Hi, we have a new contract job. A garden brand wants a cordless robot that cleans the floor of a private pool, to sell under its own name at 50,000 a year. Its customers have flat-floored pools of up to 40 m² and 2 m deep, and they don't want a hose or a mains lead in the water. You drop it in and it goes down the right way up. It covers the floor by itself for 90 minutes at 12 m/min or better, and you haul it out from the edge. It has to pick up leaves, and sand down to 0.2 mm, and hold 2.5 L of dirt. People want to see that it's working and how full it is, then empty and rinse it without tools.

Keep it within 400 mm across, 220 mm high and 4 kg dry. Hauled out full of water, count on 100 N at the lifting point. Everything electrical must be IP68 and stand 0.48 bar from outside, in chlorinated water of up to 30 °C. It must also switch its motor off when it's out of the water. The brand already buys an 11.1 V, 2.6 Ah battery pack (about 56 x 22 x 68 mm) and a 12.6 V, 1 A charger, so use those; they'll fit whatever charging plug you choose. The box will say 17.5 W. Their repair desk wants to change the pack with nothing more than a screwdriver.

We're an injection moulder with assembly benches. Please keep to four slides in any one tool and no unscrewing cores. Assembly is by hand, with screwdrivers and small presses.

The designer's answer:

**What 29 watt-hours must do**

The pack holds 11.1 V × 2.6 Ah = 29 Wh. Over 90 minutes that allows 19 W, so the rated 17.5 W must cover both cleaning and moving. The other hard cases are 0.48 bar on the sealed parts, 100 N on the lifting point, and sand in everything that turns.

**One motor, and a jet to push**

Driven wheels are the obvious choice. Under water, though, the robot should weigh only about 4.6 N, and at a friction of 0.4 on wet tiles that gives at most 1.8 N of grip. The drag at 15 m/min is about 1.6 N (½ × 1000 × 0.05 m² × 0.25² m²/s², with a drag coefficient near 1). That leaves almost no reserve, and it costs a second motor and another wet shaft.

So the pump drives the robot too. Water enters two mouths in the tray, rises through a filter and leaves by a nozzle on top. I size it for 76 L/min. The nozzle is 38 mm wide and leaves about 26 mm of height past its vane, so the jet runs at 1.3 m/s and pushes with 1.27 kg/s × 1.3 = 1.65 N. The two mouths, 12 × 84 mm each, draw at about 0.6 m/s, which is fast enough to lift sand.

**Turning round without a steering motor**

A motor-driven nozzle needs another sealed shaft. Two fixed nozzles with a changeover flap lose thrust: a tenth of the flow leaking out of the wrong end costs a fifth of the push. Instead the whole head swivels. The controller reverses the pump every half minute, and the swirl carries the head round until a pawl meets one of two opposed lugs on the collar. The impeller therefore has straight radial blades, which pump either way.

The pawl hangs on a vane that the jet lifts. With the pump off it stands clear of the lugs, so a hand can turn the head without forcing a stop.

Friction decides the bearing. Suction pulls the head down on a ring of acetal filled with PTFE, with an estimated 3 N when the filter is clean and 9 N when it is loaded. I keep the bearing land close round the inlet, at 32.7 mm radius. Plain acetal, with a friction of 0.2, would give 20 and 59 mN m. For the filled grade I take 0.15, which gives 15 and 44 mN m. The swirl is estimated at 80 mN m clean and about 60 loaded.

**A new line on each run**

Free casters would leave the course to chance. Mine are set by hand in clicks of 4°, up to 20° each way. The front one stands straight and the rear one at 4°, which gives an arc of about 150 / tan 4° = 2.1 m radius. The jet presses the leading caster down, so the way out is straight and the way back is curved.

**Gearing the pump**

On the motor's own shaft at 4,000 rpm, an impeller of the same power would shrink to about 27 mm. As flow goes with speed and the cube of the diameter, it would move only a third of the water. A 16-tooth brass pinion and a 61-tooth acetal wheel bring the speed down to 1,050 rpm for a 60 mm impeller. It takes 0.1 N m, or 11 W.

At stall the impeller shaft sees 0.44 N m, a tooth force of 0.44 / 0.02135 = 21 N. That is about 12 MPa at the root of the 6 mm wide acetal teeth. Two ball bearings carry the 4 mm stainless shaft, one in the pod's lid and one in the carrier, and two dowels keep them in line.

**A dry pod with one turning shaft**

Motor, pack, gears and board share one ABS pod. Only the pump shaft turns through its wall, past two lip seals. The lid's 3 mm O-ring seals radially in a 2.3 mm gap, a squeeze of 23% that doesn't depend on screw torque. At 0.48 bar the cup's 3 mm bottom sees 0.75 × 0.048 × (46.3/3)² = 9 MPa. The switch is a magnet outside and a reed switch inside, so it needs no hole.

The motor loses about 6 W. In still air its 66 cm² would run some 90 K hot. An extruded aluminium bridge glued round the can leads the heat to the cup's wall, at an estimated 5.3 K/W. In water of 30 °C the can should reach 62 °C.

**Sinking the right way up**

The pod displaces a litre. Two steel bars of 105 × 40 × 10 mm lie on the tray's floor. In water they weigh 5.5 N and leave the robot 4.6 N heavy; without them it would float. Wet mesh holds air back, so four vent cones in the filter let it out.

**Dirt in, water out**

The mouths stand 9 mm above the tray's inside floor, and silicone flaps close them when the pump stops. Soft brushes behind them span 167 mm: the middle 77 mm wipes the floor, and the wings skim 0.8 mm above it. The mesh is 180 microns. Drain flaps are held shut by suction and sag open when the robot is lifted out.

The tray has to come off without tools. A bayonet can't turn, because the wheel housings stand up into the shell. Four acetal latches hold it instead. Of the 100 N, about 16 N is the top's own weight, so 84 N hangs on the latches, or 21 N each if shared. If one latch took it all, its hook would see 84 × 3.2 / (14 × 2.5² / 6) = 18 MPa, and its 3.6 mm pins about 27 MPa.

**Materials and tools at 50,000 a year**

This volume pays for a mould for every rigid plastic piece.
- **ASA** for shell and wheels, which stand in the sun.
- **Clear PC** for dome, collar and head, so that the owner sees it work, and smoked PC for the tray, so that the dirt shows.
- **Acetal** for latches, caster forks, swivel ring and gear wheel, which slide or spring; the swivel ring's is filled with PTFE.
- **Glass-filled nylon** for the carrier beside the warm motor.

The shell needs four slides, for the latch hinges; the tray needs two, for wheel wells and axle bores. Axles and pins are cold headed, flaps and mesh die cut, and the ballast sawn from bar.

**Bought parts and wiring**

Motor, pack, bearings, seals, connectors, cable gland and stainless screws are bought. Pack and motor leads are 200 mm long, so they plug in with the lid lying beside the cup. One lead leaves the pod, through an M12 gland, to two potted electrodes under the shell that tell the controller when the robot is dry.

**Assembly and service**

The tray takes its flaps, brushes, ballast, wheels, casters and filter. The pod is built on its lid and closed with six screws. Collar, dome and pod then share six more, and keys let them go together one way only. Impeller, vane and head top follow, and the latches join the two halves. To change the pack, the repairer opens the latches, takes two screws out of the water sensor, whose lead is too short to let the cup down, six out of the cup and three out of the carrier.

**Check against the brief**

- **Floor of 40 m²:** 12 m/min × 0.077 m × 90 min wipes about 83 m², over twice the floor. Real coverage is to be tested, as the robot doesn't navigate and waits at a wall until the next reversal.
- **90 minutes at 17.5 W:** met with a new pack, 29 / 17.5 = 99 minutes. An aged pack will fall short, below 91% of its capacity; the brand must say whether it needs a larger one.
- **12 m/min:** not shown, as the 15 counts the hull's drag alone. At 12, hull and intake take 1.0 + 1.27 × 0.2 = 1.25 N, which leaves 0.4 N for brushes, rollers and rope. To be tested; if they take more, the brushes must be softer.
- **2.5 L of dirt:** met, about 3 L under the mesh.
- **Leaves, and sand of 0.2 mm:** the mesh holds them; the pick-up is to be tested.
- **400 × 220 mm:** met, 355 across the wheels' outer edges and 190.5 high.
- **4 kg:** met by the estimate, 3.2 kg.
- **IP68 and 0.48 bar:** the cup's 9 MPa is low against ABS's yield of about 40; the lip seals, gland, welded lens and potted contacts are to be tested. Chlorine ages the seals' NBR, so they need a soak test or a change to EPDM.
- **Hauling out from the edge:** met on paper where the robot stops near the edge. In 2 m of water the rope's hole lies 2 − 0.12 = 1.88 m under the surface. With 1.7 m of rope the floating ring would stay under; the rope has about 2.5 m free above the shell, which leaves 0.6 m to spare. It is of floating polypropylene, so that its slack keeps clear of wheels and mouths. Its length is to be tried in a pool. If the robot stops farther out, the ring must be fetched with a pole. The brand has yet to agree to that; otherwise the last run must end at a wall.
- **100 N lift:** latches met on paper: one alone would see 27 MPa, and acetal yields at about 60. The rope's hole lies near one side, so the latches share unevenly; shell and knot are to be tested.
- **Stopping when dry:** provided by the electrodes, to be tested.
- **Sinking the right way up:** the ballast lies low, but this is to be tested.
- **Seeing it work and fill, emptying without tools, pack change by screwdriver, four slides:** met. No core unscrews, as nothing moulded has a thread.
- **The brand's pack and charger:** the carrier fits the pack, and two pins under the pod take the charger's plug.
- **Assembly with screwdrivers and small presses:** missed. Lens and ring are welded, the head's hub is staked hot, and the contacts' wires are soldered and potted, so the benches need tools for these or the joints must change.

Two weak spots remain. With a loaded filter the swirl's 60 mN m beat the swivel's 44 by only about a third, and sand in the bearing could use that up, so a neglected filter may stop the head from turning. The swivel ring is to be tried with a loaded filter and sand in the bearing. And the vane drops by only about 0.01 N mm of its own weight under water, so slime could hold it up. It needs a stainless weight, which isn't in the model yet.

design.py (build123d, millimetres) builds the pieces and their assembly, and ends with product, the parts list, where each made piece names the folder of its shop programs. Part 1 of 3:

FILE: design.py
"""Cordless pool cleaner: a sealed pump pod under a swivelling jet head, on a latched debris tray.

X is the way of travel, Y the wheel axle, Z the pump's axis. The housings that lie on that axis have their origin where it
meets the floor, so their sizes are heights above the floor. Pairs are (inner, outer) radii or (lower, upper) heights.
"""

import functools
import math

from build123d import *


# ---- Mouldings in general
DRAFT = 1
RIB_DRAFT = 0.6
WALL = 3  # shell, tray and pod
THIN = 2  # clear pieces and small mouldings
PLAY = 0.3  # between mouldings that move or slip together
PRESS = 0.08  # on the diameter, in plastics
GLUE_GAP = 0.1  # round a pin or magnet that is sealed in with epoxy
BOSS_D, PILOT_D, CLEAR_D = 7, 2.3, 3.2  # for 2.9 thread-forming screws, whose own thread locks them
PILOT_DEPTH, PC_PILOT_D = 8.5, 2.5  # PC takes a wider pilot, or it cracks
SPACER_D, SQUEEZED = 5, 0.8  # a screw seats on a spacer, which leaves the rubber round it this share of its thickness
SCREW_D, SCREW_HEAD_D, SCREW_HEAD_H = 2.9, 5.5, 2.4
SHORT_SCREW, LONG_SCREW = 9.5, 13
WASHER_D, WASHER_T = 9, 0.8  # ISO 7093 M3
# Keys let shell, dome, collar, lid and cup go together one way only: the lugs on the line of travel, the gland toward the sensor
KEY_W, KEY_H, KEY_D = 3, 1.5, 5
DOME_KEY_ANGLE, COLLAR_KEY_ANGLE, CUP_KEY_ANGLES = 15, 30, (30, 150)

# ---- Shell and trim
BODY_R = 175
RIM_Z = 61.5  # where shell and tray meet
SHOULDER_Z = 101.5
DECK_Z, DECK_R = 120, 118
CROWN = (144, 117, 200)  # radius, height and curvature of the top's crown
SEAM_R, SEAM_Z, SEAM_W = 126, 119, 0.8
TRIM_R, TRIM_Z = (161.3, 167), (113, 108.6)
TRIM_T, TRIM_GAP, TRIM_PLAY = 2, 2.4, 0.15
TAB_ANGLES = (-36, -12, 12, 36)  # on each arc
TAB_SPAN, TAB_T, TAB_BARB, TAB_CATCH_Z = 2.8, 1.2, 0.65, 101
ARCH_R = 51.5
RIB_ANGLES = (12, 69, 111, 168, 192, 249, 291, 348)  # they pinch the filter between tray and shell
RIB_R, RIB_T = 163, 1.6
AIR_NOTCH_W = 8  # lets the air over each wheel out to the trim's slots
SHROUD_R, SHROUD_Y, SHROUD_T = 156, 136.5, 1.3  # stands on the filter all round, so that the pump draws through the filter only
ROPE_D = 4
ROPE_R, ROPE_ANGLE = 135, 65

# ---- Latches: lifted out full of water, the tray hangs 21 N on each
LATCH_ANGLES = (45, 135, 225, 315)
LATCH_W, LATCH_T, LATCH_FACE_R, LATCH_LOW_Z = 30, 2.5, 176, 27
HINGE_R, HINGE_Z = 170.3, 82
HINGE_PIN_D, HINGE_PIN_Y, HINGE_CATCH = 3.6, 19.8, 0.7
HINGE_SEAT_D, HINGE_SEAT_Y = 3.9, 18
POCKET_W, POCKET_R, POCKET_TOP_Z, TRAY_POCKET_W = 31, 166.8, 90, 33.4
NOTCH_W, NOTCH_H = 39.7, 5.4
CHEEK_R, CHEEK_Y = 173.8, 18.3
PROP_R, PROP_W, PROP_Z, PROP_TAPER = 163.5, 11, (10, 30), 7  # the tapered rib under each latch
# Each side of a latch is a leaf that springs sideways, by 1% of strain: its upper arm carries the pin and its lower arm the detent
LEAF_W, LEAF_SLIT, LEAF_ROOT_Z = 4, 1.2, (54, 66)
BUMP_Z, BUMP_H, BUMP_CATCH = (32.5, 36.5), 1.4, 0.8  # the tray's ridges are upright, so no height changes the catch
HOOK_T, HOOK_R, HOOK_W, HOOK_PLAY = 2.5, 167.3, 14, 0.4  # the hook only carries, and doesn't bend
STRUT_R, STRUT_Y = 172.4, 5  # two struts bear on the hook's root, outside the hinge, so that the load holds the latch shut
LATCH_OPEN, LEAF_BEND = 90, 4

# ---- Lobed dome, its clamp plate and the collar
LOBES, LOBE_PITCH_R = 12, 92.5
LOBE_W, LOBE_R, LOBE_EDGE, LOBE_CENTRE = 33, 40, 13, (71, 110.5)
FOOT_D, FOOT_Z, FOOT_SLOPE = 49, 122, 32
WEB_R = 98.7
DOME_R, DOME_TOP_Z = 74, 153
SKIRT_R, SKIRT_Z = 80, (130, 134)
DOME_FLANGE = 2.5  # under the shell
POSTS, POST_R, POST_D, SOCKET_D = 6, 72, 6, 9.4
SOCKET_Z = 129
PLATE_T, PLATE_BORE_R, PLATE_SCREW_R, PLATE_BOSS_Z = 2.5, 75, 112, 109
PLATE_PLAY = 0.9  # round the shell's bosses and their screws, which lie far apart on two mouldings
COLLAR_R, COLLAR_TOP_Z = 76, 155.5
TRACK_R, TRACK_Z = 65, 151.5  # the sunk track in which the pawl runs
LUG_L, LUG_W = 11, 3
SWIVEL_R, SWIVEL_FLANGE_R, SWIVEL_SEAT_Z, SAND_PLAY = 34, 38, 154.5, 0.4
SWIVEL_LAND, SWIVEL_FALL = 0.8, 0.4  # the head bears on a land at the ring's bore
JOURNAL_R, JOURNAL_Z = 31.5, 149
EYE_R, RETAINER_R, RETAINER_SCREW_R = 21, 37, 27.5

# ---- Head and vane
HEAD_R, HEAD_Z, HEAD_SPLIT_Z, HEAD_TOP_Z = 64, 157, 174, 188.5
HEAD_LIP, HEAD_LEAN, HEAD_EDGE = 1.7, (2, 7), 13
BEAD_INSET, BEAD_W, BEAD_H = 14.3, 0.8, 0.3  # the raised line round the flat top
NOZZLE_R, NOZZLE_HALF, NOZZLE_TAPER, NOZZLE_BLEND = 91.5, 37, 3, 35
CHANNEL_W, CHANNEL_START = 38, 50
ROOF_SLOT_R, LOUVRE_R = (67, 73), (77.5, 83.5)
RECESS_R, RECESS_Z, HUB_R, HUB_TOP_Z = 31, 183.5, 15.5, 190.5
HEAD_SCREWS = ((63, 37), (61, 113), (61, 161))  # radius, and angle to each side of the nozzle
HEAD_BOSS_D, SCALLOP_D, SPIGOT_D, SPIGOT_H, HEAD_EAR_T = 6.6, 7, 5, 0.8, 2.6
VANE_X, VANE_L, VANE_T, VANE_PIN_D = -63, 13.5, 1.8, 3
PAWL_L, PAWL_W, PAWL_T = 21.4, 5, 2.8
STUD_R, STUD_D, STUD_HEAD = 7.5, 2, (3.6, 1)  # staked over the hub
VANE_REST, VANE_SWING = 25, 60

# ---- Pump: 11.1 V, 1.6 A and 4000 rpm at the motor; 3.8 : 1 gives the impeller 1050 rpm and 0.1 N m, either way round.
# That is 76 L/min, and a jet of 1.3 m/s, whose 1.7 N drive the robot at 15 m/min. The pack's 29 Wh last 90 minutes.
# An aluminium bridge takes the motor's 6 W to the pod's wall, 5.3 K/W in all: in a pool of 28 C the can reaches 60 C and the pod's air 35
IMPELLER_D, IMPELLER_Z, IMPELLER_HUB_Z = 60, (160.5, 177), 166.5
BLADES, BLADE_R = 6, (12, 28.5)
SHAFT_D, SHAFT_Z = 4, (112, 187)
THREAD_D, THREAD_PITCH, THREAD_Z, RELIEF_D, TIP_D = 3, 0.5, (178.1, 183), 2.3, 2  # M3
CROSS_PIN_D, CROSS_PIN_L, CROSS_PIN_Z = 1.5, 10, (128, 168.2)  # they drive gear wheel and impeller
MODULE, PINION_TEETH, GEAR_TEETH, PINION_SHIFT = 0.7, 16, 61, 0.1
BACKLASH, MESH_PLAY, END_PLAY = 0.08, 0.1, 0.2
PINION_Z, PINION_BORE, GEAR_Z = (118.5, 126), 3.15, (119, 125)
MOTOR_X = MODULE * ((PINION_TEETH + GEAR_TEETH) / 2 + PINION_SHIFT) + MESH_PLAY
MOTOR_D, MOTOR_L, MOTOR_CAP, MOTOR_TABS = 35.8, 50, 7, 6  # size 545
MOTOR_BOSS_D, MOTOR_BOSS_H, MOTOR_SHAFT_D, MOTOR_SHAFT_L, MOTOR_SCREW_Y = 13, 4.5, 3.175, 13, 12.5
BRIDGE_L, BRIDGE_SLEEVE_T, BRIDGE_OPENING, BRIDGE_WEB = 47, 1.6, 50, 6
WING_R, WING_ANGLES = (48.9, 50.9), (-112, 28)  # 57 cm2 of the bridge lie 0.2 to 0.6 off the cup's wall
WING_PEG_D, WING_PEG_L, WING_PEG_ANGLES = 3, 5, (-100, 20)
BEARING_D, BEARING_W, BEARING_RACE_D = 13, 5, 6.9  # 624
BEARING_Z = (112, 131)  # each is trapped between its shoulder and the gear wheel's hub
SEAL_D, SEAL_W, SEAL_Z = 12, 4, 138  # lip seals 4 x 12 x 4
TOWER_D, TOWER_TOP_Z = 17, 148.5

# ---- Pod
POD_Z, POD_STEP_Z, POD_JOINT_Z, POD_TOP_Z = 22, RIM_Z, 118, 138
POD_LOW_R, POD_R, POD_FLANGE_R, POD_FLANGE_T = 50, 54.5, 59.5, 4
ORING_BORE, ORING_CORD, GROOVE_R = 108, 3, (54.3, 56.6)  # squeezed 23% between the lid's spigot and the cup's mouth, whatever the screws do
POD_SCREW_R, POD_EAR_D, POD_RIB_ANGLES = 62.5, 8, (-21, -5, 5, 21)  # ribs to each side of each screw
LID_RIB_Z = 128.5
HANGER_D, HANGER_W = 9.4, 30
GLAND_Z, GLAND_R, GLAND_WALL, GLAND_SEAT_D, LEAD_D = 92, 51.9, 2, 18.5, 4
GLAND_D, GLAND_THREAD_L, GLAND_RING_T, GLAND_H, GLAND_HEX, GLAND_NUT = 12, 8, 1, 21, 15, (18, 5)  # M12 x 1.5
CARRIER_Z, CARRIER_RIM_Z, PACK_POST_Y = (113, 116), 121, 19
CARRIER_SCREWS = ((15, 40), (15, -40), (-44, 0))
DOWEL_D, DOWEL_Y = 5, 29  # two, tight in the carrier and opposite about the shaft, keep its bearings in line
CELL_D, PACK_X, PACK_Z, PACK_BOARD = 18.8, -25, (47, 115), (3.5, 44)  # three sleeved 18650 cells
PAD_SIZE, PAD_Y, PAD_T, PAD_SQUEEZE = (12, 14), 18, 3, 1
PACK_SLOT = (14, 16)  # passes the pack's JST VH plug
BOARD_R, BOARD_EDGE_X, BOARD_Z, BOARD_T = 43, -25, 33, 1.6
BOARD_SCREWS = ((-17, 31), (-17, -31), (37, 0))
PLUGS = {"battery": (4, 30), "motor": (22, 26), "charger": (4, -30), "sensor": (22, -27)}
VH_PITCH, XH_PITCH, PH_PITCH, VH_H, XH_H, PH_H, VH_HOLE_D = 3.96, 2.5, 2, 16.5, 9.8, 8, 1.7  # JST headers, mated
LED_AT, LENS_D, LENS_FLANGE, LENS_TOP_Z = (-13, 20), 4, (8, 1.5), 31  # the status light, under the board
LENS_RIDGE_R, LENS_RIDGE_H = 3, 0.3  # the energy director, drawn as moulded: it melts into the pod's bottom and seals the lens all round
SOCKET_X, SOCKET_SIZE, SOCKET_DEPTH, SOCKET_ROOF = -34, (8, 18), 7, 4.4
CHARGE_PIN_D, CHARGE_PIN_Y, CHARGE_PIN_L, CHARGE_COLLAR, CHARGE_NOSE = 2.4, 4, 6.5, (4.4, 1.2), 4.3
RESIN_H = 4.6  # over the socket's roof, where it buries the pins' tails and their soldered joints
CHARGE_PIN_X = SOCKET_X + 0.8  # off the middle, so that the charger goes in one way only
STRAP_X, STRAP_W, STRAP_T, CLAMP_SIZE = -8, 12, 1.5, (12, 16.4)
KNOB_X, KNOB_D, KNOB_T, KNOB_H, KNOB_PIVOT_D, KNOB_TURN = 22, 34, 2.5, 9, 6, 90
KNOB_PEG_R, KNOB_PEG_D, FRICTION_CORD, FRICTION_GAP = 15.5, 4.5, 1.5, 1.2
MAGNET_D, MAGNET_H, MAGNET_R, MAGNET_COVER = 8, 5, 11, 0.4  # 4 mT along the reed switch at ON, and none at OFF

# ---- Water sensor under the shell
SENSOR_ANGLE, SENSOR_R, SENSOR_SIZE, SENSOR_Z, SENSOR_BOSS_Z = 45, 136, (28, 64), (88, 110), 99
SENSOR_SCREW_Y, ELECTRODE_Y, ELECTRODE_D, ELECTRODE_L, ELECTRODE_HEAD = 23, 8, 3, 6.5, (5.5, 1.2)
POTTING_W, POTTING_H, LEAD_PINCH = 27, 17.5, 0.4  # the resin covers 12 of the lead's jacket, and the cover's notch grips it

# ---- Tray
FLOOR_Z = 8
ENDS = (0, 180)  # its fittings are alike at +X and -X, or at +Y and -Y
TRAY_SIDE = ((159.5, FLOOR_Z, 1.2), (160, 24, 8), (172.5, 34, 10), (174, RIM_Z))  # radius, height, rounding
TRAY_INSIDE = ((156.5, FLOOR_Z + WALL, 1), (157, 25.4, 11), (169.5, 35.4, 7), (170.4, RIM_Z + WALL))
LIP_R = 171.9  # it centres the shell
WELL_R, WELL_Y, WELL_FLARE = 48, 144, 2.5
BAY_X, BAY_R, BAY_Z, BAY_EDGE = 165, 47, 34, 8  # the casters' recesses
CHIMNEY_R = 52
MOUTH_X, MOUTH_SIZE, MOUTH_TOP_Z = 88, (12, 84), 20
FLAP_X, FLAP_W, FLAP_T = (65, 99), 96, 1
STRIP_X, STRIP_SIZE, STRIP_SCREW_Y = 71, (10, 96), (-38, 0, 38)
# A brush lies behind each mouth, and its wings lead the dirt to it. Its soft blades, 40 Shore A, wipe the floor by the play of the wheels;
# those of the wings skim over it, so that the jet can flip the brushes at each reversal
BRUSH_X, BRUSH_W, BRUSH_T, BRUSH_SWEEP = 76, 8, 1.5, 30
BRUSH_BLADES, BRUSH_WING_BLADES, BRUSH_PITCH, BRUSH_SLIT, BRUSH_BLADE_T = 6, 4, 13, 1.5, 0.6
BRUSH_TIP_Z, BRUSH_WING_TIP_Z = 0, 0.8
BRUSH_STUD_D, BRUSH_BARB, BRUSH_STUD_Y, BRUSH_WING_STUDS = 4, 0.6, (10, 30), (13, 42)
DRAIN_Y, DRAIN_WINDOW, DRAIN_WINDOW_X, DRAIN_SIZE = 76, (11, 14), (-27, -13, 13, 27), (78, 26)
DRAIN_KEY, DRAIN_SAG = (SPACER_D, 7.5), 9  # an oblong spacer keeps the flap square
GATE_PAD_X, GATE_PAD_Z = 59, 7
# The sealed pod displaces a litre. Two coated steel bars make the robot sink upright, with 4.6 N to spare, or 3 if air stays under the trim
BALLAST_Y, BALLAST_SIZE, BALLAST_T, BALLAST_SCREW_X, BALLAST_HOLE_D = 117, (105, 40), 10, 40, 7.2

# ---- Filter
FILTER_R, FILTER_Z, FILTER_T = 170.15, (52.5, RIM_Z), 2.5  # the radius is that of the tray's wall, at the seal's lip
FRAME_GAP, FRAME_SKIRT = 3.2, 1.6
FILTER_BORE_R, FILTER_HUB_R, FILTER_RING_R, FILTER_SPOKES, SPOKE_W = 51, 61, 108, 12, 3
SPOKE_RIB_T, SPOKE_RIB_H, SPOKE_RIB_INSET, SPOKE_RIB_LEAD = 1.5, 7, 3, 5  # they carry the suction out to the rim, inside the shroud
MESH_T, MESH_LAP, WINDOW_INSET = 0.5, 5, 6  # the mesh still laps the windows by half of this in the mould, which is 1.6% oversize
# Wet mesh passes no air. Its 0.5 L leave by the vents in two seconds, so that the robot sinks; they take 0.2% of the water's flow.
VENTS, VENT_R, VENT_D, VENT_H = 4, 67, (10, 3), 18
FILTER_SEAL_T, FILTER_LIP_Z, FILTER_LIP_SQUEEZE = 1, (54.5, 57), 0.35

# ---- Wheels and casters; a wheel's sizes run outward from its inner side
WHEEL_D, WHEEL_W, WHEEL_Y = 90, 26, 146
WHEEL_RIM_R, WHEEL_FACE_R, WHEEL_RING_R, WHEEL_CROWN = 39.4, 36.5, (39.7, 41.4), 2.3
WHEEL_STEP, WHEEL_HUB_Z, WHEEL_HUB_D, WHEEL_RIBS = 22, 9, 11, 6
TREAD_NOTCHES, NOTCH_SIZE, NOTCH_FLOOR_R = 24, (4.4, 11.5), 43.4
CAP_D, CAP_RING_D = 34, 23
CAP_LEG_SPAN, CAP_SLIT, CAP_BARB = 20, 5, 0.5
AXLE_D, AXLE_HEAD, STUB_D, GUSSET_R = 6, (10, 1.8), 11.5, 24
AXLE_GROOVE_D, AXLE_GROOVE_W, CLIP_T = 5, 0.75, 0.7  # DIN 6799 5
CASTER_X, CASTER_TRAIL, CASTER_SWING = 142, 8, 20
# The casters are steering wheels, set by hand in clicks. The jet presses the leading one down: the robot runs out straight on the front one,
# and back on an arc of 2.1 m radius on the rear one, so that each run takes a new line. A click holds 35 N mm, and the floor gives 6
CLICK, CASTER_SET = 4, (0, 4)
CLICK_R, CLICK_L, CLICK_H, SPRING_W, SPRING_T, SPRING_BEND = 22.5, 2.4, 0.7, 5, 1.4, 4
STEM_PLAY = 0.2  # the washer holds the tooth at the rack's root, deeper than this play lets it sag, so that a caster in the air stays set
ROLLER_D, ROLLER_W, ROLLER_RIM_R, ROLLER_PIN_D, ROLLER_PIN_L, ROLLER_PIN_HEAD = 30, 12, 10.6, 3, 20, (5, 1)
FORK_GAP, FORK_T, FORK_EYE_D, FORK_TOP_Z, FORK_CROWN_T, FORK_RIB = 14, 3, 12, 33.2, 2.4, (2.3, 2.5)
STEM_D, STEM_TAPER, STEM_TOP_Z, TAIL_L, TAIL_W, PEG_D, PEG_R = 7, 3, 47, 15.5, 5, 3, 14

# ---- Retrieval ring
RING_D, RING_W, RING_H, RING_WALL = 102, 7, 9, 1.4
RING_EYE_X, RING_EYE_D, RING_BLEND, RING_DIMPLE = 34, 18, 4, (44.5, 13.5)
RING_AT, RING_ANGLE = (187, -191), 52

AXLE_Z = WHEEL_D / 2
DECK_UNDER_Z = DECK_Z - WALL
PLATE_TOP_Z = DECK_UNDER_Z - THIN
FLOOR_TOP_Z = FLOOR_Z + WALL
HEAD_FLOOR_Z = HEAD_Z + THIN
HOOK_TOP_Z = LATCH_LOW_Z + HOOK_T
HINGE_LEDGE_R = HINGE_R + HINGE_SEAT_D / 2
LATCH_BACK = LATCH_FACE_R - LATCH_T - HINGE_R
FORK_UNDER_Z = FORK_TOP_Z - FORK_CROWN_T
MESH_Z = FILTER_Z[1] - FILTER_T
GROOVE_Z = POD_JOINT_Z - POD_FLANGE_T
ROOF_Z = (POD_Z + SOCKET_DEPTH, POD_Z + SOCKET_DEPTH + SOCKET_ROOF)
STRIP_Z = MOUTH_TOP_Z + SQUEEZED * FLAP_T
DRAIN_WASHER_Z = FLOOR_Z - SQUEEZED * FLAP_T
BALLAST_TOP_Z = FLOOR_TOP_Z + BALLAST_T
KNOB_WASHER_Z = POD_Z - KNOB_T - FRICTION_GAP
AXLE_HEAD_Y = WHEEL_Y + WHEEL_STEP + PLAY
AXLE_CLIP_Y = WELL_Y - WALL - 0.2
AXLE_L = AXLE_HEAD_Y - AXLE_CLIP_Y + 2.5
CAP_UNDER_Z = WHEEL_W + WHEEL_CROWN - 1.7
CAP_CATCH_Z = WHEEL_STEP - THIN - 0.05
CAP_SKIRT_SPAN = 180 - CAP_LEG_SPAN - 2 * CAP_SLIT
PAD_Z = PACK_Z[0] - PAD_T + PAD_SQUEEZE
POCKET_SPREAD = PLAY + (CARRIER_Z[1] - PAD_Z) * math.tan(math.radians(0.5))


# ---------------------------------------------------------------- Sketches and features that many pieces share

def tan(degrees):
    return math.tan(math.radians(degrees))


def polar(radius, degrees):
    return radius * math.cos(math.radians(degrees)), radius * math.sin(math.radians(degrees))


def around(*angles):
    return Locations(*[Rot(0, 0, angle) for angle in angles])


def outline(*corners):
    """A face through corners (u, v); a third number rounds that corner."""
    with BuildSketch() as face:
        Polygon(*[corner[:2] for corner in corners], align=None)
        for u, v, radius in (corner for corner in corners if len(corner) == 3):
            fillet(face.vertices().sort_by_distance((u, v, 0))[0], radius)
    return face.sketch


def rectangle(length, width, radius=0, at=(0, 0)):
    with BuildSketch() as face:
        with Locations(at):
            RectangleRounded(length, width, radius) if radius else Rectangle(length, width)
    return face.sketch


def turned(*corners, span=360):
    """The section (radius, height) revolved about Z; a part of a turn lies evenly about +X."""
    with BuildPart() as solid:
        with BuildSketch(Plane.XZ.rotated((0, 0, -span / 2 if span < 360 else 0))):
            add(outline(*corners))
        revolve(axis=Axis.Z, revolution_arc=span)
    return solid.part


def prism(face, root, tip, draft=0):
    """The face drawn from height root to height tip; with draft it narrows toward the tip."""
    with BuildPart() as solid:
        extrude(face, abs(tip - root), dir=(0, 0, 1), taper=draft)
        if tip < root:
            mirror(about=Plane.XY, mode=Mode.REPLACE)
    return Pos(0, 0, root) * solid.part


def rod(diameter, root, tip, draft=0):
    """A round boss or hole with that diameter at its tip, and wider by the draft at its root."""
    return turned((0, root), (diameter / 2 + abs(tip - root) * tan(draft), root), (diameter / 2, tip), (0, tip))


def tube(inner_r, outer_r, root, tip, draft=0):
    grow = abs(tip - root) * tan(draft)
    return turned((inner_r - grow, root), (outer_r + grow, root), (outer_r, tip), (inner_r, tip))


def rib(start, end, thickness, root, tip, draft=RIB_DRAFT):
    """A rib along X, with that thickness at its tip."""
    grow = 2 * abs(tip - root) * tan(draft)
    return prism(rectangle(abs(end - start) + grow, thickness + grow, at=((start + end) / 2, 0)), root, tip, draft)


def across(face, start, end):
    """A face drawn in (x, z), extruded along Y."""
    with BuildPart() as solid:
        with BuildSketch(Plane.XZ.offset(-start)):
            add(face)
        extrude(amount=start - end)
    return solid.part


def pilot(mouth, bottom, diameter=PILOT_D):
    """The cored hole of a thread-forming screw, with its lead-in."""
    way, radius = math.copysign(0.4, bottom - mouth), diameter / 2 + 0.03
    return turned((0, mouth), (radius + 0.3, mouth), (radius, mouth + way), (radius - abs(bottom - mouth) * tan(RIB_DRAFT), bottom), (0, bottom))


def waisted(diameter, low, high, land=0):
    """A bore that is cored from both ends; it has that diameter over the land in its middle."""
    middle, mouth = (low + high) / 2, diameter / 2 + (high - low - land) / 2 * tan(RIB_DRAFT)
    waist = sorted({(diameter / 2, middle - land / 2), (diameter / 2, middle + land / 2)})
    return turned((0, low), (mouth, low), *waist, (mouth, high), (0, high))


def flower(foot_d, web_r):
    """The plan of the dome's twelve feet and the web between them."""
    with BuildSketch() as face:
        Circle(web_r)
        with PolarLocations(LOBE_PITCH_R, LOBES, 180 / LOBES):
            Circle(foot_d / 2)
    return face.sketch


# ---------------------------------------------------------------- Shell, trim and latches

def shell_outside():
    """From the rim to the edge of the top."""
    return (BODY_R + 0.35, RIM_Z), (BODY_R - 0.35, SHOULDER_Z, 1), (TRIM_R[1], TRIM_Z[1])


def shell_inside(inset=0):
    """From the deck to the rim; with inset, that far into the wall."""
    return ((DECK_R, DECK_UNDER_Z + inset), (CROWN[0], CROWN[1] - WALL + inset, CROWN[2]), (TRIM_R[0] - THIN, TRIM_Z[0] - 2.6 + inset),
            (TRIM_R[0], TRIM_Z[0] - 5.3 + inset), (TRIM_R[1], TRIM_Z[1] - 5.3 + inset),
            (BODY_R - WALL - 0.35 + inset, SHOULDER_Z - 1.7 + inset), (BODY_R - WALL + 0.35 + inset, RIM_Z))


def hinge_notch():
    """A latch's pins bear in its back. Their ends ride in over a ramp at each side, and spring out behind the skin."""
    half, mouth, window, ramp, far = HINGE_SEAT_D / 2, NOTCH_H / 2, HINGE_PIN_Y - HINGE_CATCH, HINGE_LEDGE_R + 0.4, BODY_R + 40
    with BuildSketch() as seat:
        with Locations((0, HINGE_Z)):
            add(outline((HINGE_R, -half), (ramp, -half), (ramp + 1.2, -mouth), (far, -mouth), (far, mouth), (ramp + 1.2, mouth), (ramp, half), (HINGE_R, half)))
        with Locations((HINGE_R, HINGE_Z)):
            Circle(half)
    plan = outline((POCKET_R, -window), (ramp, -window), (ramp + 1.2, -NOTCH_W / 2), (far, -NOTCH_W / 2),
                   (far, NOTCH_W / 2), (ramp + 1.2, NOTCH_W / 2), (ramp, window), (POCKET_R, window))
    return across(seat.sketch, -NOTCH_W, NOTCH_W) & prism(plan, RIM_Z, POCKET_TOP_Z)


def hinge_grooves():
    """Cored from below behind the skin, where they leave the ledges that hold the pins."""
    width, top = HINGE_PIN_Y + 0.4 - HINGE_SEAT_Y, HINGE_Z + HINGE_SEAT_D / 2 + 0.1
    grow = (top - RIM_Z) * tan(RIB_DRAFT)
    return [prism(rectangle(5, width + 2 * grow, at=(HINGE_LEDGE_R + grow - 2.5, side * (HINGE_SEAT_Y + width / 2))), RIM_Z, top, RIB_DRAFT)
            for side in (1, -1)]


def latch_pocket(top=POCKET_TOP_Z):
    return prism(rectangle(20, POCKET_W + 0.6, at=(POCKET_R + 9.7, 0)), RIM_Z - 1, top, RIB_DRAFT)


def shroud_plan(inset):
    """Round, with a flat behind each wheel."""
    with BuildSketch() as plan:
        Circle(SHROUD_R - inset)
        Rectangle(2 * BODY_R, 2 * (SHROUD_Y - inset), mode=Mode.INTERSECT)
    return plan.sketch


def make_shell():
    """Its own X runs through the first latch."""
    inside = shell_inside()
    within_wall = turned((0, RIM_Z - 1), (0, DECK_UNDER_Z + 1), *shell_inside(1), (BODY_R - 2, RIM_Z - 1))
    with BuildPart() as shell:
        add(turned(*shell_outside(), (TRIM_R[1], TRIM_Z[1] - TRIM_T), (TRIM_R[0], TRIM_Z[0] - TRIM_T), (TRIM_R[0], TRIM_Z[0]), CROWN,
                   (SEAM_R + SEAM_W / 2, SEAM_Z), (SEAM_R, SEAM_Z - 0.5), (SEAM_R - SEAM_W / 2, SEAM_Z + 0.1), (DECK_R, DECK_Z),
                   (SKIRT_R, DECK_Z), (SKIRT_R, DECK_UNDER_Z), *inside[:3],
                   (TRIM_R[0] - THIN + 0.2, TAB_CATCH_Z), (TRIM_R[0] - 0.12, TAB_CATCH_Z), *inside[3:]))  # a ring rib for the trim's barbs
        add(prism(flower(FOOT_D + 2 * PLAY, WEB_R + PLAY), DECK_UNDER_Z - 1, DECK_Z + 1), mode=Mode.SUBTRACT)
        with around(90, 270):
            add(rib(TRIM_R[0] - THIN - 0.5, TRIM_R[0] + 0.5, AIR_NOTCH_W, TAB_CATCH_Z, DECK_Z, DRAFT) & turned((0, RIM_Z), (0, DECK_UNDER_Z), *inside),
                mode=Mode.SUBTRACT)
        with around(DOME_KEY_ANGLE):
            add(rib(LOBE_PITCH_R + FOOT_D / 2 + 0.7, SEAM_R - 3, KEY_W - PLAY, DECK_UNDER_Z + 1, PLATE_TOP_Z + 0.2))
        # latch pockets, open below
        back = POCKET_R - WALL
        with around(*LATCH_ANGLES):
            add(rib(back, BODY_R + 5, POCKET_W + 2 * WALL - 0.6, DECK_Z, RIM_Z) & within_wall)
        with around(*LATCH_ANGLES):
            add(latch_pocket(), mode=Mode.SUBTRACT)
            add(latch_pocket(DECK_Z) & turned((0, POCKET_TOP_Z - 1), (0, DECK_UNDER_Z), *inside[:-1],
                                              (BODY_R - WALL - 0.15, POCKET_TOP_Z - 1)), mode=Mode.SUBTRACT)
            add(hinge_notch(), mode=Mode.SUBTRACT)
            add(hinge_grooves(), mode=Mode.SUBTRACT)
        # ribs that hold the filter down, stepped over the tray's lip
        with around(*RIB_ANGLES):
            add(rib(RIB_R, BODY_R, RIB_T, DECK_Z, RIM_Z + WALL + 1, 0.5) & within_wall)
            add(rib(RIB_R + 0.1, FILTER_R - 1, RIB_T - 0.1, RIM_Z + WALL + 1, FILTER_Z[1]))
        with Locations(Pos(0, 0, AXLE_Z) * Rot(90, 0, 0)):
            Cylinder(ARCH_R, 2 * BODY_R + 10, mode=Mode.SUBTRACT)  # wheel arches
        shroud = prism(shroud_plan((RIM_Z - DECK_Z) * tan(0.5)), DECK_Z, RIM_Z, 0.5) - prism(shroud_plan(SHROUD_T), RIM_Z, DECK_Z, 0.5)
        add(shroud & within_wall)
        with around(*[quarter + angle for quarter in (0, 90, 180, 270) for angle in TAB_ANGLES]):
            add(turned((TRIM_R[0], TRIM_Z[1] - 4), (TRIM_R[0] + 2.3, TRIM_Z[1] - 4), (TRIM_R[0] + 2.3, TRIM_Z[0]), (TRIM_R[0], TRIM_Z[0]),
                       span=TAB_SPAN + 0.2), mode=Mode.SUBTRACT)
        with PolarLocations(PLATE_SCREW_R, POSTS, 180 / POSTS):
            add(rod(BOSS_D, DECK_UNDER_Z + 1, PLATE_BOSS_Z, DRAFT))
            add(pilot(PLATE_BOSS_Z, PLATE_BOSS_Z + PILOT_DEPTH), mode=Mode.SUBTRACT)
        with around(SENSOR_ANGLE):
            with Locations((SENSOR_R, SENSOR_SCREW_Y), (SENSOR_R, -SENSOR_SCREW_Y)):
                add(rod(BOSS_D, CROWN[1] - 1, SENSOR_BOSS_Z, DRAFT))
                add(pilot(SENSOR_BOSS_Z, CROWN[1] - WALL), mode=Mode.SUBTRACT)
        with Locations(polar(ROPE_R, ROPE_ANGLE)):
            add(rod(ROPE_D + 1, TRIM_Z[1], DECK_Z + 1), mode=Mode.SUBTRACT)
        add(shell.part, rotation=(0, 0, -LATCH_ANGLES[0]), mode=Mode.REPLACE)
    return shell.part


def trim_section():
    """Radii and heights of the strip's two edges, and the height of its barbs."""
    fall = TRIM_PLAY * (TRIM_Z[0] - TRIM_Z[1]) / (TRIM_R[1] - TRIM_R[0])
    return TRIM_R[0] + TRIM_PLAY, TRIM_R[1] - TRIM_PLAY, TRIM_Z[0] - fall, TRIM_Z[1] + fall, TAB_CATCH_Z - 0.05


def make_trim_arc():
    inner, outer, high, low, catch = trim_section()
    with BuildPart() as arc:
        add(turned((inner, high), (outer, low), (outer, low - TRIM_T), (inner, high - TRIM_T), span=90 - math.degrees(TRIM_GAP / outer)))
        with around(*TAB_ANGLES):
            add(turned((inner, high - TRIM_T), (inner + TAB_T + 0.15, high - TRIM_T - 0.3), (inner + TAB_T, catch - 2.2), (inner + 0.3, catch - 2.2),
                       (inner - TAB_BARB - 0.25, catch - 0.4), (inner - TAB_BARB - 0.25, catch), (inner - 0.1, catch), span=TAB_SPAN + 1)
                & prism(rectangle(10, math.radians(TAB_SPAN) * inner, at=(inner, 0)), high, catch - 3, DRAFT))
    return arc.part


def latch_gap(depth):
    """The room between a latch's two leaves, to that depth behind its back."""
    half, end = LATCH_W / 2 - LATCH_T, LATCH_BACK - depth
    flare = half + depth * tan(DRAFT)
    return prism(outline((LATCH_BACK, -half), (LATCH_BACK, half), (end, flare), (end, -flare)), -HINGE_Z, HINGE_Z)


def detent_flank(y):
    """Where a latch's bump and the tray's ridge meet, outward from the hinge; the flank slopes at 45 degrees."""
    return LATCH_W / 2 + 0.35 - y


def make_latch():
    """Origin on its hinge; X points outward. A pull of 15 N draws its two bumps over the tray's ridges."""
    face, back, top, low = LATCH_FACE_R - HINGE_R, LATCH_BACK, HINGE_R - POCKET_R, LATCH_LOW_Z - HINGE_Z
    heel, hook, tip, side = STRUT_R + 0.07 - HINGE_R, low + HOOK_T, HOOK_R - HINGE_R, LATCH_W / 2
    (root_low, root_high), (bump_low, bump_high) = ([z - HINGE_Z for z in pair] for pair in (LEAF_ROOT_Z, BUMP_Z))
    edge, crest, end = LEAF_W / 2, side + BUMP_H, LEAF_SLIT / 2 - 0.05
    leaf = outline((-edge, edge, 1.8), (edge, edge, 1.8), (edge, root_high, end), (back, root_high, end), (back, root_high + 2), (back + 1, root_high + 2),
                   (back + 1, root_low - 2), (back, root_low - 2), (back, root_low, end), (edge, root_low, end), (edge, bump_low), (-edge, bump_low))
    with BuildPart() as fittings:
        add(prism(outline((-edge, side - 1), (-edge, crest - 0.6), (0.6 - edge, crest), (detent_flank(crest), crest), (detent_flank(side - 1), side - 1)),
                  bump_low, bump_high))
        with Locations(Rot(-90, 0, 0)):
            add(turned((0, side - 1), (HINGE_PIN_D / 2, side - 1), (HINGE_PIN_D / 2, HINGE_PIN_Y - 0.2), (HINGE_PIN_D / 2 - 0.2, HINGE_PIN_Y), (0, HINGE_PIN_Y)))
        mirror(about=Plane.XZ)
    with BuildPart() as latch:
        add(across(outline((face, low, 1), (face, top, 1.5), (back, top), (back, low)), -side, side))
        add(across(leaf, -side, side) - latch_gap(2 * LEAF_W))
        add(fittings.part)
        lip = side - LATCH_T - LEAF_SLIT
        add(across(outline((back + 1, top), (0, top), (0, top - THIN + 0.1), (back + 1, top - THIN)), -lip, lip))  # stops it when open
        add(across(outline((back + 1, hook + 3), (heel, hook + 4), (heel, hook + 7), (back + 1, hook + 8)), -HOOK_W / 2, HOOK_W / 2))  # shuts on the struts
        add(across(outline((back + 1, low), (back + 1, hook + 2), (back, hook + 2), (back, hook, 1), (0, hook), (tip, hook - 1), (tip, low + 0.2)),
                   -HOOK_W / 2, HOOK_W / 2)
            & prism(outline((back + 1, -HOOK_W / 2), (back + 1, HOOK_W / 2), (tip, HOOK_W / 2 - 0.2), (tip, 0.2 - HOOK_W / 2)), low, top))
    return latch.part


# ---------------------------------------------------------------- Dome, collar and swivel

@functools.cache
def dome_body(inset):
    """The dome as a solid; with inset, what lies that far inside its skin, open at both ends."""
    base, top = (PLATE_TOP_Z - 20, DOME_TOP_Z + 1) if inset else (PLATE_TOP_Z, DOME_TOP_Z)
    half, foot_r, foot_z = LOBE_W / 2 - inset, FOOT_D / 2 - inset, FOOT_Z - inset * 0.55
    with BuildPart() as hood:
        with BuildSketch(Plane.XY):
            add(outline((8, -half - 0.4), (LOBE_R - inset, 0.7 - half, LOBE_EDGE - inset), (LOBE_R - inset, half - 0.7, LOBE_EDGE - inset), (8, half + 0.4)))
        revolve(axis=-Axis.Y, revolution_arc=86)
    with BuildPart() as lobe:
        add(Pos(LOBE_CENTRE[0], 0, LOBE_CENTRE[1]) * Rot(0, -14 + 2 * inset, 0) * hood.part)
        split(bisect_by=Plane.XY.offset(DECK_UNDER_Z + 1 - inset))
        with Locations((LOBE_PITCH_R, 0)):
            add(turned((0, base), (foot_r + (foot_z - base) * tan(DRAFT) - 0.1, base), (foot_r - 0.1, foot_z), (8, foot_z + (foot_r - 8) * tan(FOOT_SLOPE)),
                       (0, foot_z + (foot_r - 8) * tan(FOOT_SLOPE))))
    with BuildPart() as body:
        add(turned((0, base), (WEB_R - inset + (DECK_Z - base) * tan(DRAFT) - 0.1, base), (WEB_R - inset - 0.1, DECK_Z + 0.3 - inset),
                   (SKIRT_R - inset + 0.2, DECK_Z + 0.3 - inset), (SKIRT_R - inset, SKIRT_Z[0] - inset / 2), (DOME_R - inset + 0.4, SKIRT_Z[1] - inset / 2),
                   (DOME_R - inset, top), (0, top)))
        with PolarLocations(0, LOBES, 180 / LOBES):
            add(lobe.part)
    return body.part


def collar_key(grow=0):
    """The collar's tab; with grow, its notch in the dome's rim."""
    return Rot(0, 0, COLLAR_KEY_ANGLE) * rib(DOME_R - THIN - 0.5 - grow, DOME_R + 0.5 + grow, KEY_W - PLAY + grow, DOME_TOP_Z, DOME_TOP_Z - THIN - grow, DRAFT)


def make_dome():
    floor, mid_wall = SOCKET_Z + PLATE_T, rod(2 * DOME_R - THIN, SOCKET_Z - 1, DOME_TOP_Z + 1)
    with BuildPart() as dome:
        add(dome_body(0))
        add(prism(flower(FOOT_D + 2 * DOME_FLANGE, WEB_R + DOME_FLANGE), PLATE_TOP_Z, DECK_UNDER_Z))
        add(dome_body(THIN), mode=Mode.SUBTRACT)
        # sockets for the collar's posts, drafted one way inside the wall and the other way outside it
        with PolarLocations(0, POSTS):
            add(Pos(POST_R, 0) * rod(SOCKET_D - 0.4, DOME_TOP_Z, SOCKET_Z, 0.5) & mid_wall)
            add(Pos(POST_R, 0) * rod(SOCKET_D - 0.2, SOCKET_Z, DOME_TOP_Z, 0.5) - mid_wall)
        with PolarLocations(POST_R, POSTS):
            add(rod(POST_D + PLAY, DOME_TOP_Z, floor, 0.5), mode=Mode.SUBTRACT)
            add(rod(CLEAR_D, SOCKET_Z, floor), mode=Mode.SUBTRACT)
        # seats for the keys of collar, pod and shell
        add(collar_key(PLAY), mode=Mode.SUBTRACT)
        add(Pos(POST_R, 0) * rod(KEY_D + 0.2, SOCKET_Z, SOCKET_Z + KEY_H), mode=Mode.SUBTRACT)
        with around(DOME_KEY_ANGLE):
            add(prism(rectangle(6, KEY_W, at=(LOBE_PITCH_R + FOOT_D / 2 + PLAY + 3, 0)), PLATE_TOP_Z, DECK_UNDER_Z), mode=Mode.SUBTRACT)
    return dome.part


def make_dome_plate():
    """Clamps the dome's flange under the shell and floors the lobes."""
    under, cup_d = PLATE_TOP_Z - PLATE_T, BOSS_D + PLATE_PLAY + 2 * THIN
    with BuildPart() as plate:
        with BuildSketch(Plane.XY.offset(under)):
            add(flower(FOOT_D + 3, WEB_R + DOME_FLANGE))
            with PolarLocations(PLATE_SCREW_R - 5, POSTS, 180 / POSTS):
                SlotCenterToCenter(10, cup_d + 3)
            Circle(PLATE_BORE_R, mode=Mode.SUBTRACT)
        extrude(amount=PLATE_T)
        with PolarLocations(PLATE_SCREW_R, POSTS, 180 / POSTS):
            add(rod(cup_d, under, PLATE_BOSS_Z - PLATE_T, DRAFT))
            add(rod(BOSS_D + PLATE_PLAY, PLATE_TOP_Z, PLATE_BOSS_Z, 1.5), mode=Mode.SUBTRACT)
            add(rod(SCREW_D + PLATE_PLAY, PLATE_BOSS_Z - PLATE_T, PLATE_BOSS_Z), mode=Mode.SUBTRACT)
    return plate.part


def make_collar():
    post_z, under = SOCKET_Z + PLATE_T, TRACK_Z - THIN
    with BuildPart() as collar:
        add(turned((SWIVEL_R - 0.05, under), (TRACK_R + THIN - 0.2, under), (TRACK_R + THIN, DOME_TOP_Z), (COLLAR_R, DOME_TOP_Z),
                   (COLLAR_R - 0.1, COLLAR_TOP_Z, 1), (TRACK_R, COLLAR_TOP_Z), (TRACK_R - 0.2, TRACK_Z), (SWIVEL_R + THIN + 0.1, TRACK_Z),
                   (SWIVEL_R + THIN, SWIVEL_SEAT_Z), (SWIVEL_R + 0.4, SWIVEL_SEAT_Z), (SWIVEL_R, SWIVEL_SEAT_Z - 0.5)))
        with PolarLocations(POST_R, POSTS):
            add(rod(POST_D, DOME_TOP_Z, post_z, 0.5))
            add(pilot(post_z, post_z + PILOT_DEPTH + 1, PC_PILOT_D), mode=Mode.SUBTRACT)
            add(rod(PILOT_D, COLLAR_TOP_Z, post_z + PILOT_DEPTH + 3, DRAFT), mode=Mode.SUBTRACT)
        add(collar_key())
        # the pawl swings half a turn between two opposed lugs, which stop it with the nozzle on the line of travel
        for end in (1, -1):
            add(Pos(0, (PAWL_W + LUG_W) / 2 + PLAY) * rib(end * (TRACK_R - LUG_L), end * (TRACK_R + 0.5), LUG_W, TRACK_Z, COLLAR_TOP_Z))
    return collar.part


def make_swivel_ring():
    """The head's wet bearing, which floats between collar and head."""
    bore, seat, top, low = JOURNAL_R + PLAY, SWIVEL_R - PLAY - 0.05, HEAD_Z - 0.1, JOURNAL_Z + PLAY
    land = bore + 0.5 + SWIVEL_LAND
    with BuildPart() as ring:
        add(turned((bore + 0.1, low), (seat - 0.4, low), (seat - 0.05, low + 0.5), (seat, SWIVEL_SEAT_Z),
                   (SWIVEL_FLANGE_R, SWIVEL_SEAT_Z), (SWIVEL_FLANGE_R, top - SWIVEL_FALL), (land + SWIVEL_FALL, top - SWIVEL_FALL), (land, top),
                   (bore + 0.5, top), (bore, top - 0.5)))
    return ring.part

def make_retainer():
    """Holds the head down on its ring and is the impeller's inlet funnel."""
    under = JOURNAL_Z - THIN
    with BuildPart() as retainer:
        add(turned((RETAINER_R, under), (RETAINER_R, JOURNAL_Z), (EYE_R + THIN + 0.2, JOURNAL_Z, 0.8), (EYE_R + THIN, HEAD_FLOOR_Z), (EYE_R, HEAD_FLOOR_Z),
                   (EYE_R + 0.2, under, 3)))
        with PolarLocations(RETAINER_SCREW_R, 3):
            add(rod(CLEAR_D, under, JOURNAL_Z), mode=Mode.SUBTRACT)
    return retainer.part


# ---------------------------------------------------------------- Head and vane

def head_plan(inset):
    """The volute and its nozzle, which points to -X and is trimmed to length later."""
    half = lambda x: NOZZLE_HALF - inset + (x + NOZZLE_R - 7) * tan(NOZZLE_TAPER)
    end = -NOZZLE_R - 25
    with BuildSketch() as plan:
        Circle(HEAD_R - inset)
        Polygon((0, half(0)), (end, half(end)), (end, -half(end)), (0, -half(0)), align=None)
        fillet(plan.vertices().filter_by_position(Axis.X, -HEAD_R, -1), NOZZLE_BLEND + inset)
    return plan.sketch


def head_screws():
    return [polar(radius, 180 + side * angle) for radius, angle in HEAD_SCREWS for side in (1, -1)]


def channel_walls(root, tip):
    with BuildPart() as walls:
        with Locations((0, (CHANNEL_W + THIN) / 2), (0, -(CHANNEL_W + THIN) / 2)):
            add(rib(-NOZZLE_R - 5, -CHANNEL_START, THIN, root, tip))
    return walls.part


def outlet(root, tip):
    return prism(rectangle(30, CHANNEL_W, at=(-NOZZLE_R, 0)), root, tip, RIB_DRAFT)


def vane_axle(diameter, length):
    return Pos(VANE_X, 0, HEAD_SPLIT_Z) * Rot(90, 0, 0) * rod(diameter, -length / 2, length / 2)


def make_head_bottom():
    rise = HEAD_SPLIT_Z - HEAD_FLOOR_Z
    body = prism(head_plan(0), HEAD_FLOOR_Z, HEAD_SPLIT_Z, HEAD_LEAN[0]) & rod(2 * NOZZLE_R - 1, HEAD_Z, HEAD_SPLIT_Z, 1.5)
    room = prism(head_plan(THIN + rise * tan(HEAD_LEAN[0])), HEAD_SPLIT_Z, HEAD_FLOOR_Z, DRAFT) & rod(2 * (NOZZLE_R - THIN) - 1.5, HEAD_SPLIT_Z, HEAD_Z, DRAFT)
    with BuildPart() as head:
        add(body)
        add(room - channel_walls(HEAD_FLOOR_Z, HEAD_SPLIT_Z), mode=Mode.SUBTRACT)
        add(outlet(HEAD_SPLIT_Z, HEAD_FLOOR_Z), mode=Mode.SUBTRACT)
        add(prism(head_plan(-HEAD_LIP), HEAD_Z, HEAD_FLOOR_Z) & rod(2 * NOZZLE_R + 1, HEAD_Z, HEAD_FLOOR_Z))
        add(tube(JOURNAL_R - THIN, JOURNAL_R - 0.08, HEAD_Z, JOURNAL_Z, RIB_DRAFT))
        add(rod(2 * (EYE_R + THIN) + PLAY, HEAD_Z, HEAD_FLOOR_Z), mode=Mode.SUBTRACT)
        with PolarLocations(RETAINER_SCREW_R, 3):
            add(rod(BOSS_D, HEAD_Z, JOURNAL_Z, DRAFT))
            add(pilot(JOURNAL_Z, JOURNAL_Z + PILOT_DEPTH, PC_PILOT_D), mode=Mode.SUBTRACT)
        with Locations(*head_screws()):
            add(rod(HEAD_BOSS_D, HEAD_FLOOR_Z, HEAD_SPLIT_Z, DRAFT))
            add(rod(SPIGOT_D, HEAD_SPLIT_Z, HEAD_SPLIT_Z + SPIGOT_H))
            add(pilot(HEAD_SPLIT_Z + SPIGOT_H, HEAD_FLOOR_Z + 1, PC_PILOT_D), mode=Mode.SUBTRACT)
        # the vane's seats, the pawl's slot, whose end is its stop, and two rests for the blade
        add(vane_axle(VANE_PIN_D + PLAY, CHANNEL_W + 4 * THIN), mode=Mode.SUBTRACT)
        full = math.radians(VANE_REST + VANE_SWING)
        slot_end = VANE_X + rise / math.tan(full) - PAWL_T / 2 / math.sin(full)
        add(prism(rectangle(17, PAWL_W + 2 * SAND_PLAY, at=(slot_end + 8.5, 0)), HEAD_Z, HEAD_FLOOR_Z), mode=Mode.SUBTRACT)
        rest_h = 4.5
        rest_x = VANE_X - (rise - rest_h) * tan(VANE_REST) + VANE_T / 2 / math.cos(math.radians(VANE_REST))
        with Locations((0, CHANNEL_W / 3), (0, -CHANNEL_W / 3)):
            add(rib(rest_x, rest_x + THIN, WALL, HEAD_FLOOR_Z, HEAD_FLOOR_Z + rest_h))
    return head.part


@functools.cache
def head_cap(inset):
    """The upper half as a solid; with inset, what lies that far inside its skin."""
    lean = (HEAD_SPLIT_Z - HEAD_FLOOR_Z) * tan(HEAD_LEAN[0])
    with BuildPart() as cap:
        add(prism(head_plan(lean + inset), HEAD_SPLIT_Z, HEAD_TOP_Z - inset, HEAD_LEAN[1]))
        fillet([edge for edge in cap.edges().group_by(Axis.Z)[-1] if edge.center().X > -NOZZLE_R - 15], HEAD_EDGE - inset)
        add(rod(2 * (NOZZLE_R - inset) - 4, HEAD_SPLIT_Z, HEAD_TOP_Z + 1, 5.5), mode=Mode.INTERSECT)
        add(rod(2 * (RECESS_R + inset) - 1, HEAD_TOP_Z, RECESS_Z - inset, 5), mode=Mode.SUBTRACT)
        add(turned((0, RECESS_Z - 2 * THIN), (HUB_R - inset + 0.1, RECESS_Z - 2 * THIN),
                   (HUB_R - inset - 0.05, HUB_TOP_Z - inset, 1.5 - inset / 2), (0, HUB_TOP_Z - inset)))
    return cap.part


def louvre_window():
    """The outer slot in the nozzle's roof, down to the louvre under it."""
    low = HEAD_SPLIT_Z + THIN
    return (tube(*LOUVRE_R, HEAD_TOP_Z + 1, low, 2)
            & prism(rectangle(NOZZLE_R, CHANNEL_W + 0.5, at=(-NOZZLE_R / 2 - 5, 0)), HEAD_TOP_Z + 1, low, RIB_DRAFT))


def make_head_top(staked=True):
    """Its three studs are moulded plain, and staked over the hub with a hot tool."""
    ear, ceiling, (stud_head_d, stud_head_h) = HEAD_SPLIT_Z + HEAD_EAR_T, HUB_TOP_Z - THIN, STUD_HEAD
    with BuildPart() as head:
        add(head_cap(0))
        add(head_cap(THIN) - channel_walls(HEAD_TOP_Z, HEAD_SPLIT_Z), mode=Mode.SUBTRACT)
        add(outlet(HEAD_SPLIT_Z, HEAD_TOP_Z - THIN), mode=Mode.SUBTRACT)
        channel = rectangle(NOZZLE_R, CHANNEL_W - 0.6, at=(-NOZZLE_R / 2 - 5, 0))
        add(tube(*ROOF_SLOT_R, HEAD_TOP_Z - THIN - 0.5, HEAD_TOP_Z) & prism(channel, HEAD_SPLIT_Z, HEAD_TOP_Z), mode=Mode.SUBTRACT)
        add(louvre_window(), mode=Mode.SUBTRACT)
        add(tube(*LOUVRE_R, HEAD_SPLIT_Z, HEAD_SPLIT_Z + THIN) & prism(rectangle(NOZZLE_R, CHANNEL_W + THIN, at=(-NOZZLE_R / 2, 0)), HEAD_SPLIT_Z, HEAD_TOP_Z))
        add(prism(head_plan(BEAD_INSET) - head_plan(BEAD_INSET + BEAD_W), HEAD_TOP_Z, HEAD_TOP_Z + BEAD_H) & rod(2 * LOUVRE_R[1], HEAD_SPLIT_Z, HUB_TOP_Z))
        # scallops for the screws
        for x, y in head_screws():
            add(Pos(x, y) * rod(SCALLOP_D + 2 * THIN - 0.5, HEAD_TOP_Z, HEAD_SPLIT_Z, DRAFT) & head_cap(THIN / 2))
        with Locations(*head_screws()):
            add(rod(SCALLOP_D + 0.6, HEAD_SPLIT_Z, ear, DRAFT))
            add(rod(SCALLOP_D, HEAD_TOP_Z, ear, 2), mode=Mode.SUBTRACT)
            add(rod(SPIGOT_D + 0.2, HEAD_SPLIT_Z, HEAD_SPLIT_Z + SPIGOT_H), mode=Mode.SUBTRACT)
            add(rod(CLEAR_D, HEAD_SPLIT_Z, ear), mode=Mode.SUBTRACT)
        add(vane_axle(VANE_PIN_D + PLAY, CHANNEL_W + 4 * THIN), mode=Mode.SUBTRACT)
        add(tube(2.5, HUB_R - 5, HUB_TOP_Z, HUB_TOP_Z - 0.4), mode=Mode.SUBTRACT)  # a shallow ring round the hub's pip
        with PolarLocations(STUD_R, 3):
            add(rod(STUD_D, ceiling, ceiling - THIN - (0 if staked else stud_head_h * (stud_head_d / STUD_D) ** 2), 0.5))
            if staked:
                add(rod(stud_head_d, ceiling - THIN, ceiling - THIN - stud_head_h))
    return head.part


def make_head_hub():
    """Steadies the head on the tip of the pump's shaft."""
    top, seat, bore = HUB_TOP_Z - THIN, HUB_R - THIN - PLAY / 2, (TIP_D + SAND_PLAY) / 2
    with BuildPart() as hub:
        add(turned((bore, THREAD_Z[1] + 1.4), (bore + 0.4, THREAD_Z[1] + 1), (3, THREAD_Z[1] + 1), (3.1, top - THIN), (seat - 1.7, top - THIN),
                   (seat - 1.6, RECESS_Z), (seat + 0.03, RECESS_Z), (seat - 0.04, top - 0.8), (seat - 0.8, top), (bore, top)))
        with PolarLocations(STUD_R, 3):
            add(rod(STUD_D + 0.25, top - THIN, top), mode=Mode.SUBTRACT)
    return hub.part


def make_vane():
    """Origin on its hinge. The blade lies along -X and guards the nozzle; the jet lifts it and so dips the pawl, which points to -Z."""
    span = CHANNEL_W - 2 * SAND_PLAY
    with BuildPart() as vane:
        add(prism(rectangle(VANE_L, span, 1, at=(-VANE_L / 2, 0)), -VANE_T / 2, VANE_T / 2))
        with Locations(Rot(90, 0, 0)):
            Cylinder(VANE_PIN_D / 2 + 0.5, span)
            Cylinder(VANE_PIN_D / 2, CHANNEL_W + 2 * THIN + 2)
        add(prism(rectangle(PAWL_T + 0.25, PAWL_W + 0.2), 0, -PAWL_L, 0.5))
    return vane.part


# ---------------------------------------------------------------- Tray

def wheel_well(grow, draft=0):
    """The recess for the wheel at +Y; with grow, its housing."""
    radius = WELL_R + grow
    with BuildPart() as well:
        with BuildSketch(Plane.XZ.offset(-BODY_R - 30)):
            with BuildLine():
                side = Line((radius + WELL_FLARE, 0), Vector(0, AXLE_Z) + polar(radius, 3))
                arch = ThreePointArc(side @ 1, (0, AXLE_Z + radius), Vector(0, AXLE_Z) + polar(radius, 177))
                Polyline(arch @ 1, (-radius - WELL_FLARE, 0), side @ 0)
            make_face()
            if draft:
                offset(amount=(BODY_R + 30 - WELL_Y) * tan(draft), kind=Kind.INTERSECTION)
        extrude(amount=BODY_R + 30 - WELL_Y + (grow + 1 if grow else 0), taper=draft)
        if grow:
            split(bisect_by=Plane((0, WELL_Y - grow, AXLE_Z), z_dir=(0, 1, -tan(0.5))))
    return well.part


@functools.cache
def tray_body(inset):
    """The tray as a solid; with inset, what lies that far inside its skin."""
    part = inset / WALL
    side = [tuple(a + (b - a) * part for a, b in zip(out, into)) for out, into in zip(TRAY_SIDE, TRAY_INSIDE)]
    top = side[-1][1]
    with BuildPart() as body:
        add(turned((0, FLOOR_Z + inset), *side, (0, top)))
        with Locations((BAY_X, 0), (-BAY_X, 0)):
            add(turned((0, 0), (BAY_R + inset + 0.3, 0), (BAY_R + inset - 0.7, BAY_Z + inset, BAY_EDGE + inset), (0, BAY_Z + inset)), mode=Mode.SUBTRACT)
        if inset:
            with around(0, 180):
                add(wheel_well(inset), mode=Mode.SUBTRACT)
        # each latch lies in a pocket, over a hollow rib
        prop_w = PROP_W - 1.6 * inset
        with around(*LATCH_ANGLES):
            add(prism(rectangle(30, TRAY_POCKET_W + 2 * inset + 0.8, at=(POCKET_R - inset + 14.6, 0)), LATCH_LOW_Z - 3, top + 1, RIB_DRAFT), mode=Mode.SUBTRACT)
            add(prism(rectangle(20, prop_w, prop_w / 2 - 0.1, at=(PROP_R - 0.8 * inset - 10, 0)), PROP_Z[1], PROP_Z[0] + inset, PROP_TAPER))
        add(rod(2 * (CHIMNEY_R + inset), 0, FILTER_Z[1] - FILTER_T if inset else top, DRAFT), mode=Mode.SUBTRACT)
    return body.part


def caster_pegs():
    """They stop the fork's tail at each end of its swing."""
    angle = CASTER_SWING + math.degrees(math.asin((TAIL_W + PEG_D) / 2 / PEG_R))
    return [Vector(CASTER_X, 0) + polar(PEG_R, 180 + side * angle) for side in (1, -1)]


def click(root, way, length, height=CLICK_H):
    """A tooth of the casters' detent, with flanks of 45 degrees; it lies along X, and points up or down from the height root."""
    tip = root + way * height
    section = outline((-height - 0.05, root), (height + 0.05, root), (0.05, tip), (-0.05, tip))
    return Pos(CLICK_R, 0) * Rot(0, 0, 90) * across(section, -length / 2, length / 2)


def detent_ridge():
    """Runs up the side of a latch's pocket. The bump rides in over its slope of 30 degrees."""
    crest, foot, low = LATCH_W / 2 + BUMP_H - BUMP_CATCH, CHEEK_Y - 1, BUMP_Z[0] - 1.5
    flank = lambda y: HINGE_R + detent_flank(y) + 0.15
    toe = flank(crest) + 0.4 + (foot - crest) / tan(30)
    with BuildSketch() as section:
        add(outline((flank(foot), CHEEK_Y), (flank(foot), foot), (flank(crest), crest), (flank(crest) + 0.4, crest), (toe, foot), (toe, CHEEK_Y)))
        offset(amount=(RIM_Z - low) * tan(0.5), kind=Kind.INTERSECTION)
    return prism(section.sketch, RIM_Z, low, 0.5)


def mouth():
    return prism(rectangle(*MOUTH_SIZE, 3, at=(MOUTH_X, 0)), MOUTH_TOP_Z, FLOOR_Z, DRAFT)


def brush_places(middle, wings):
    """Places along a brush, from its origin: so far to each side of its middle, and so far out along each wing."""
    knee = BRUSH_BLADES * BRUSH_PITCH / 2
    return [place for side in (1, -1) for place in (*[Pos(0, side * y) for y in middle],
                                                    *[Pos(0, side * knee) * Rot(0, 0, -side * BRUSH_SWEEP) * Pos(0, side * y) for y in wings])]
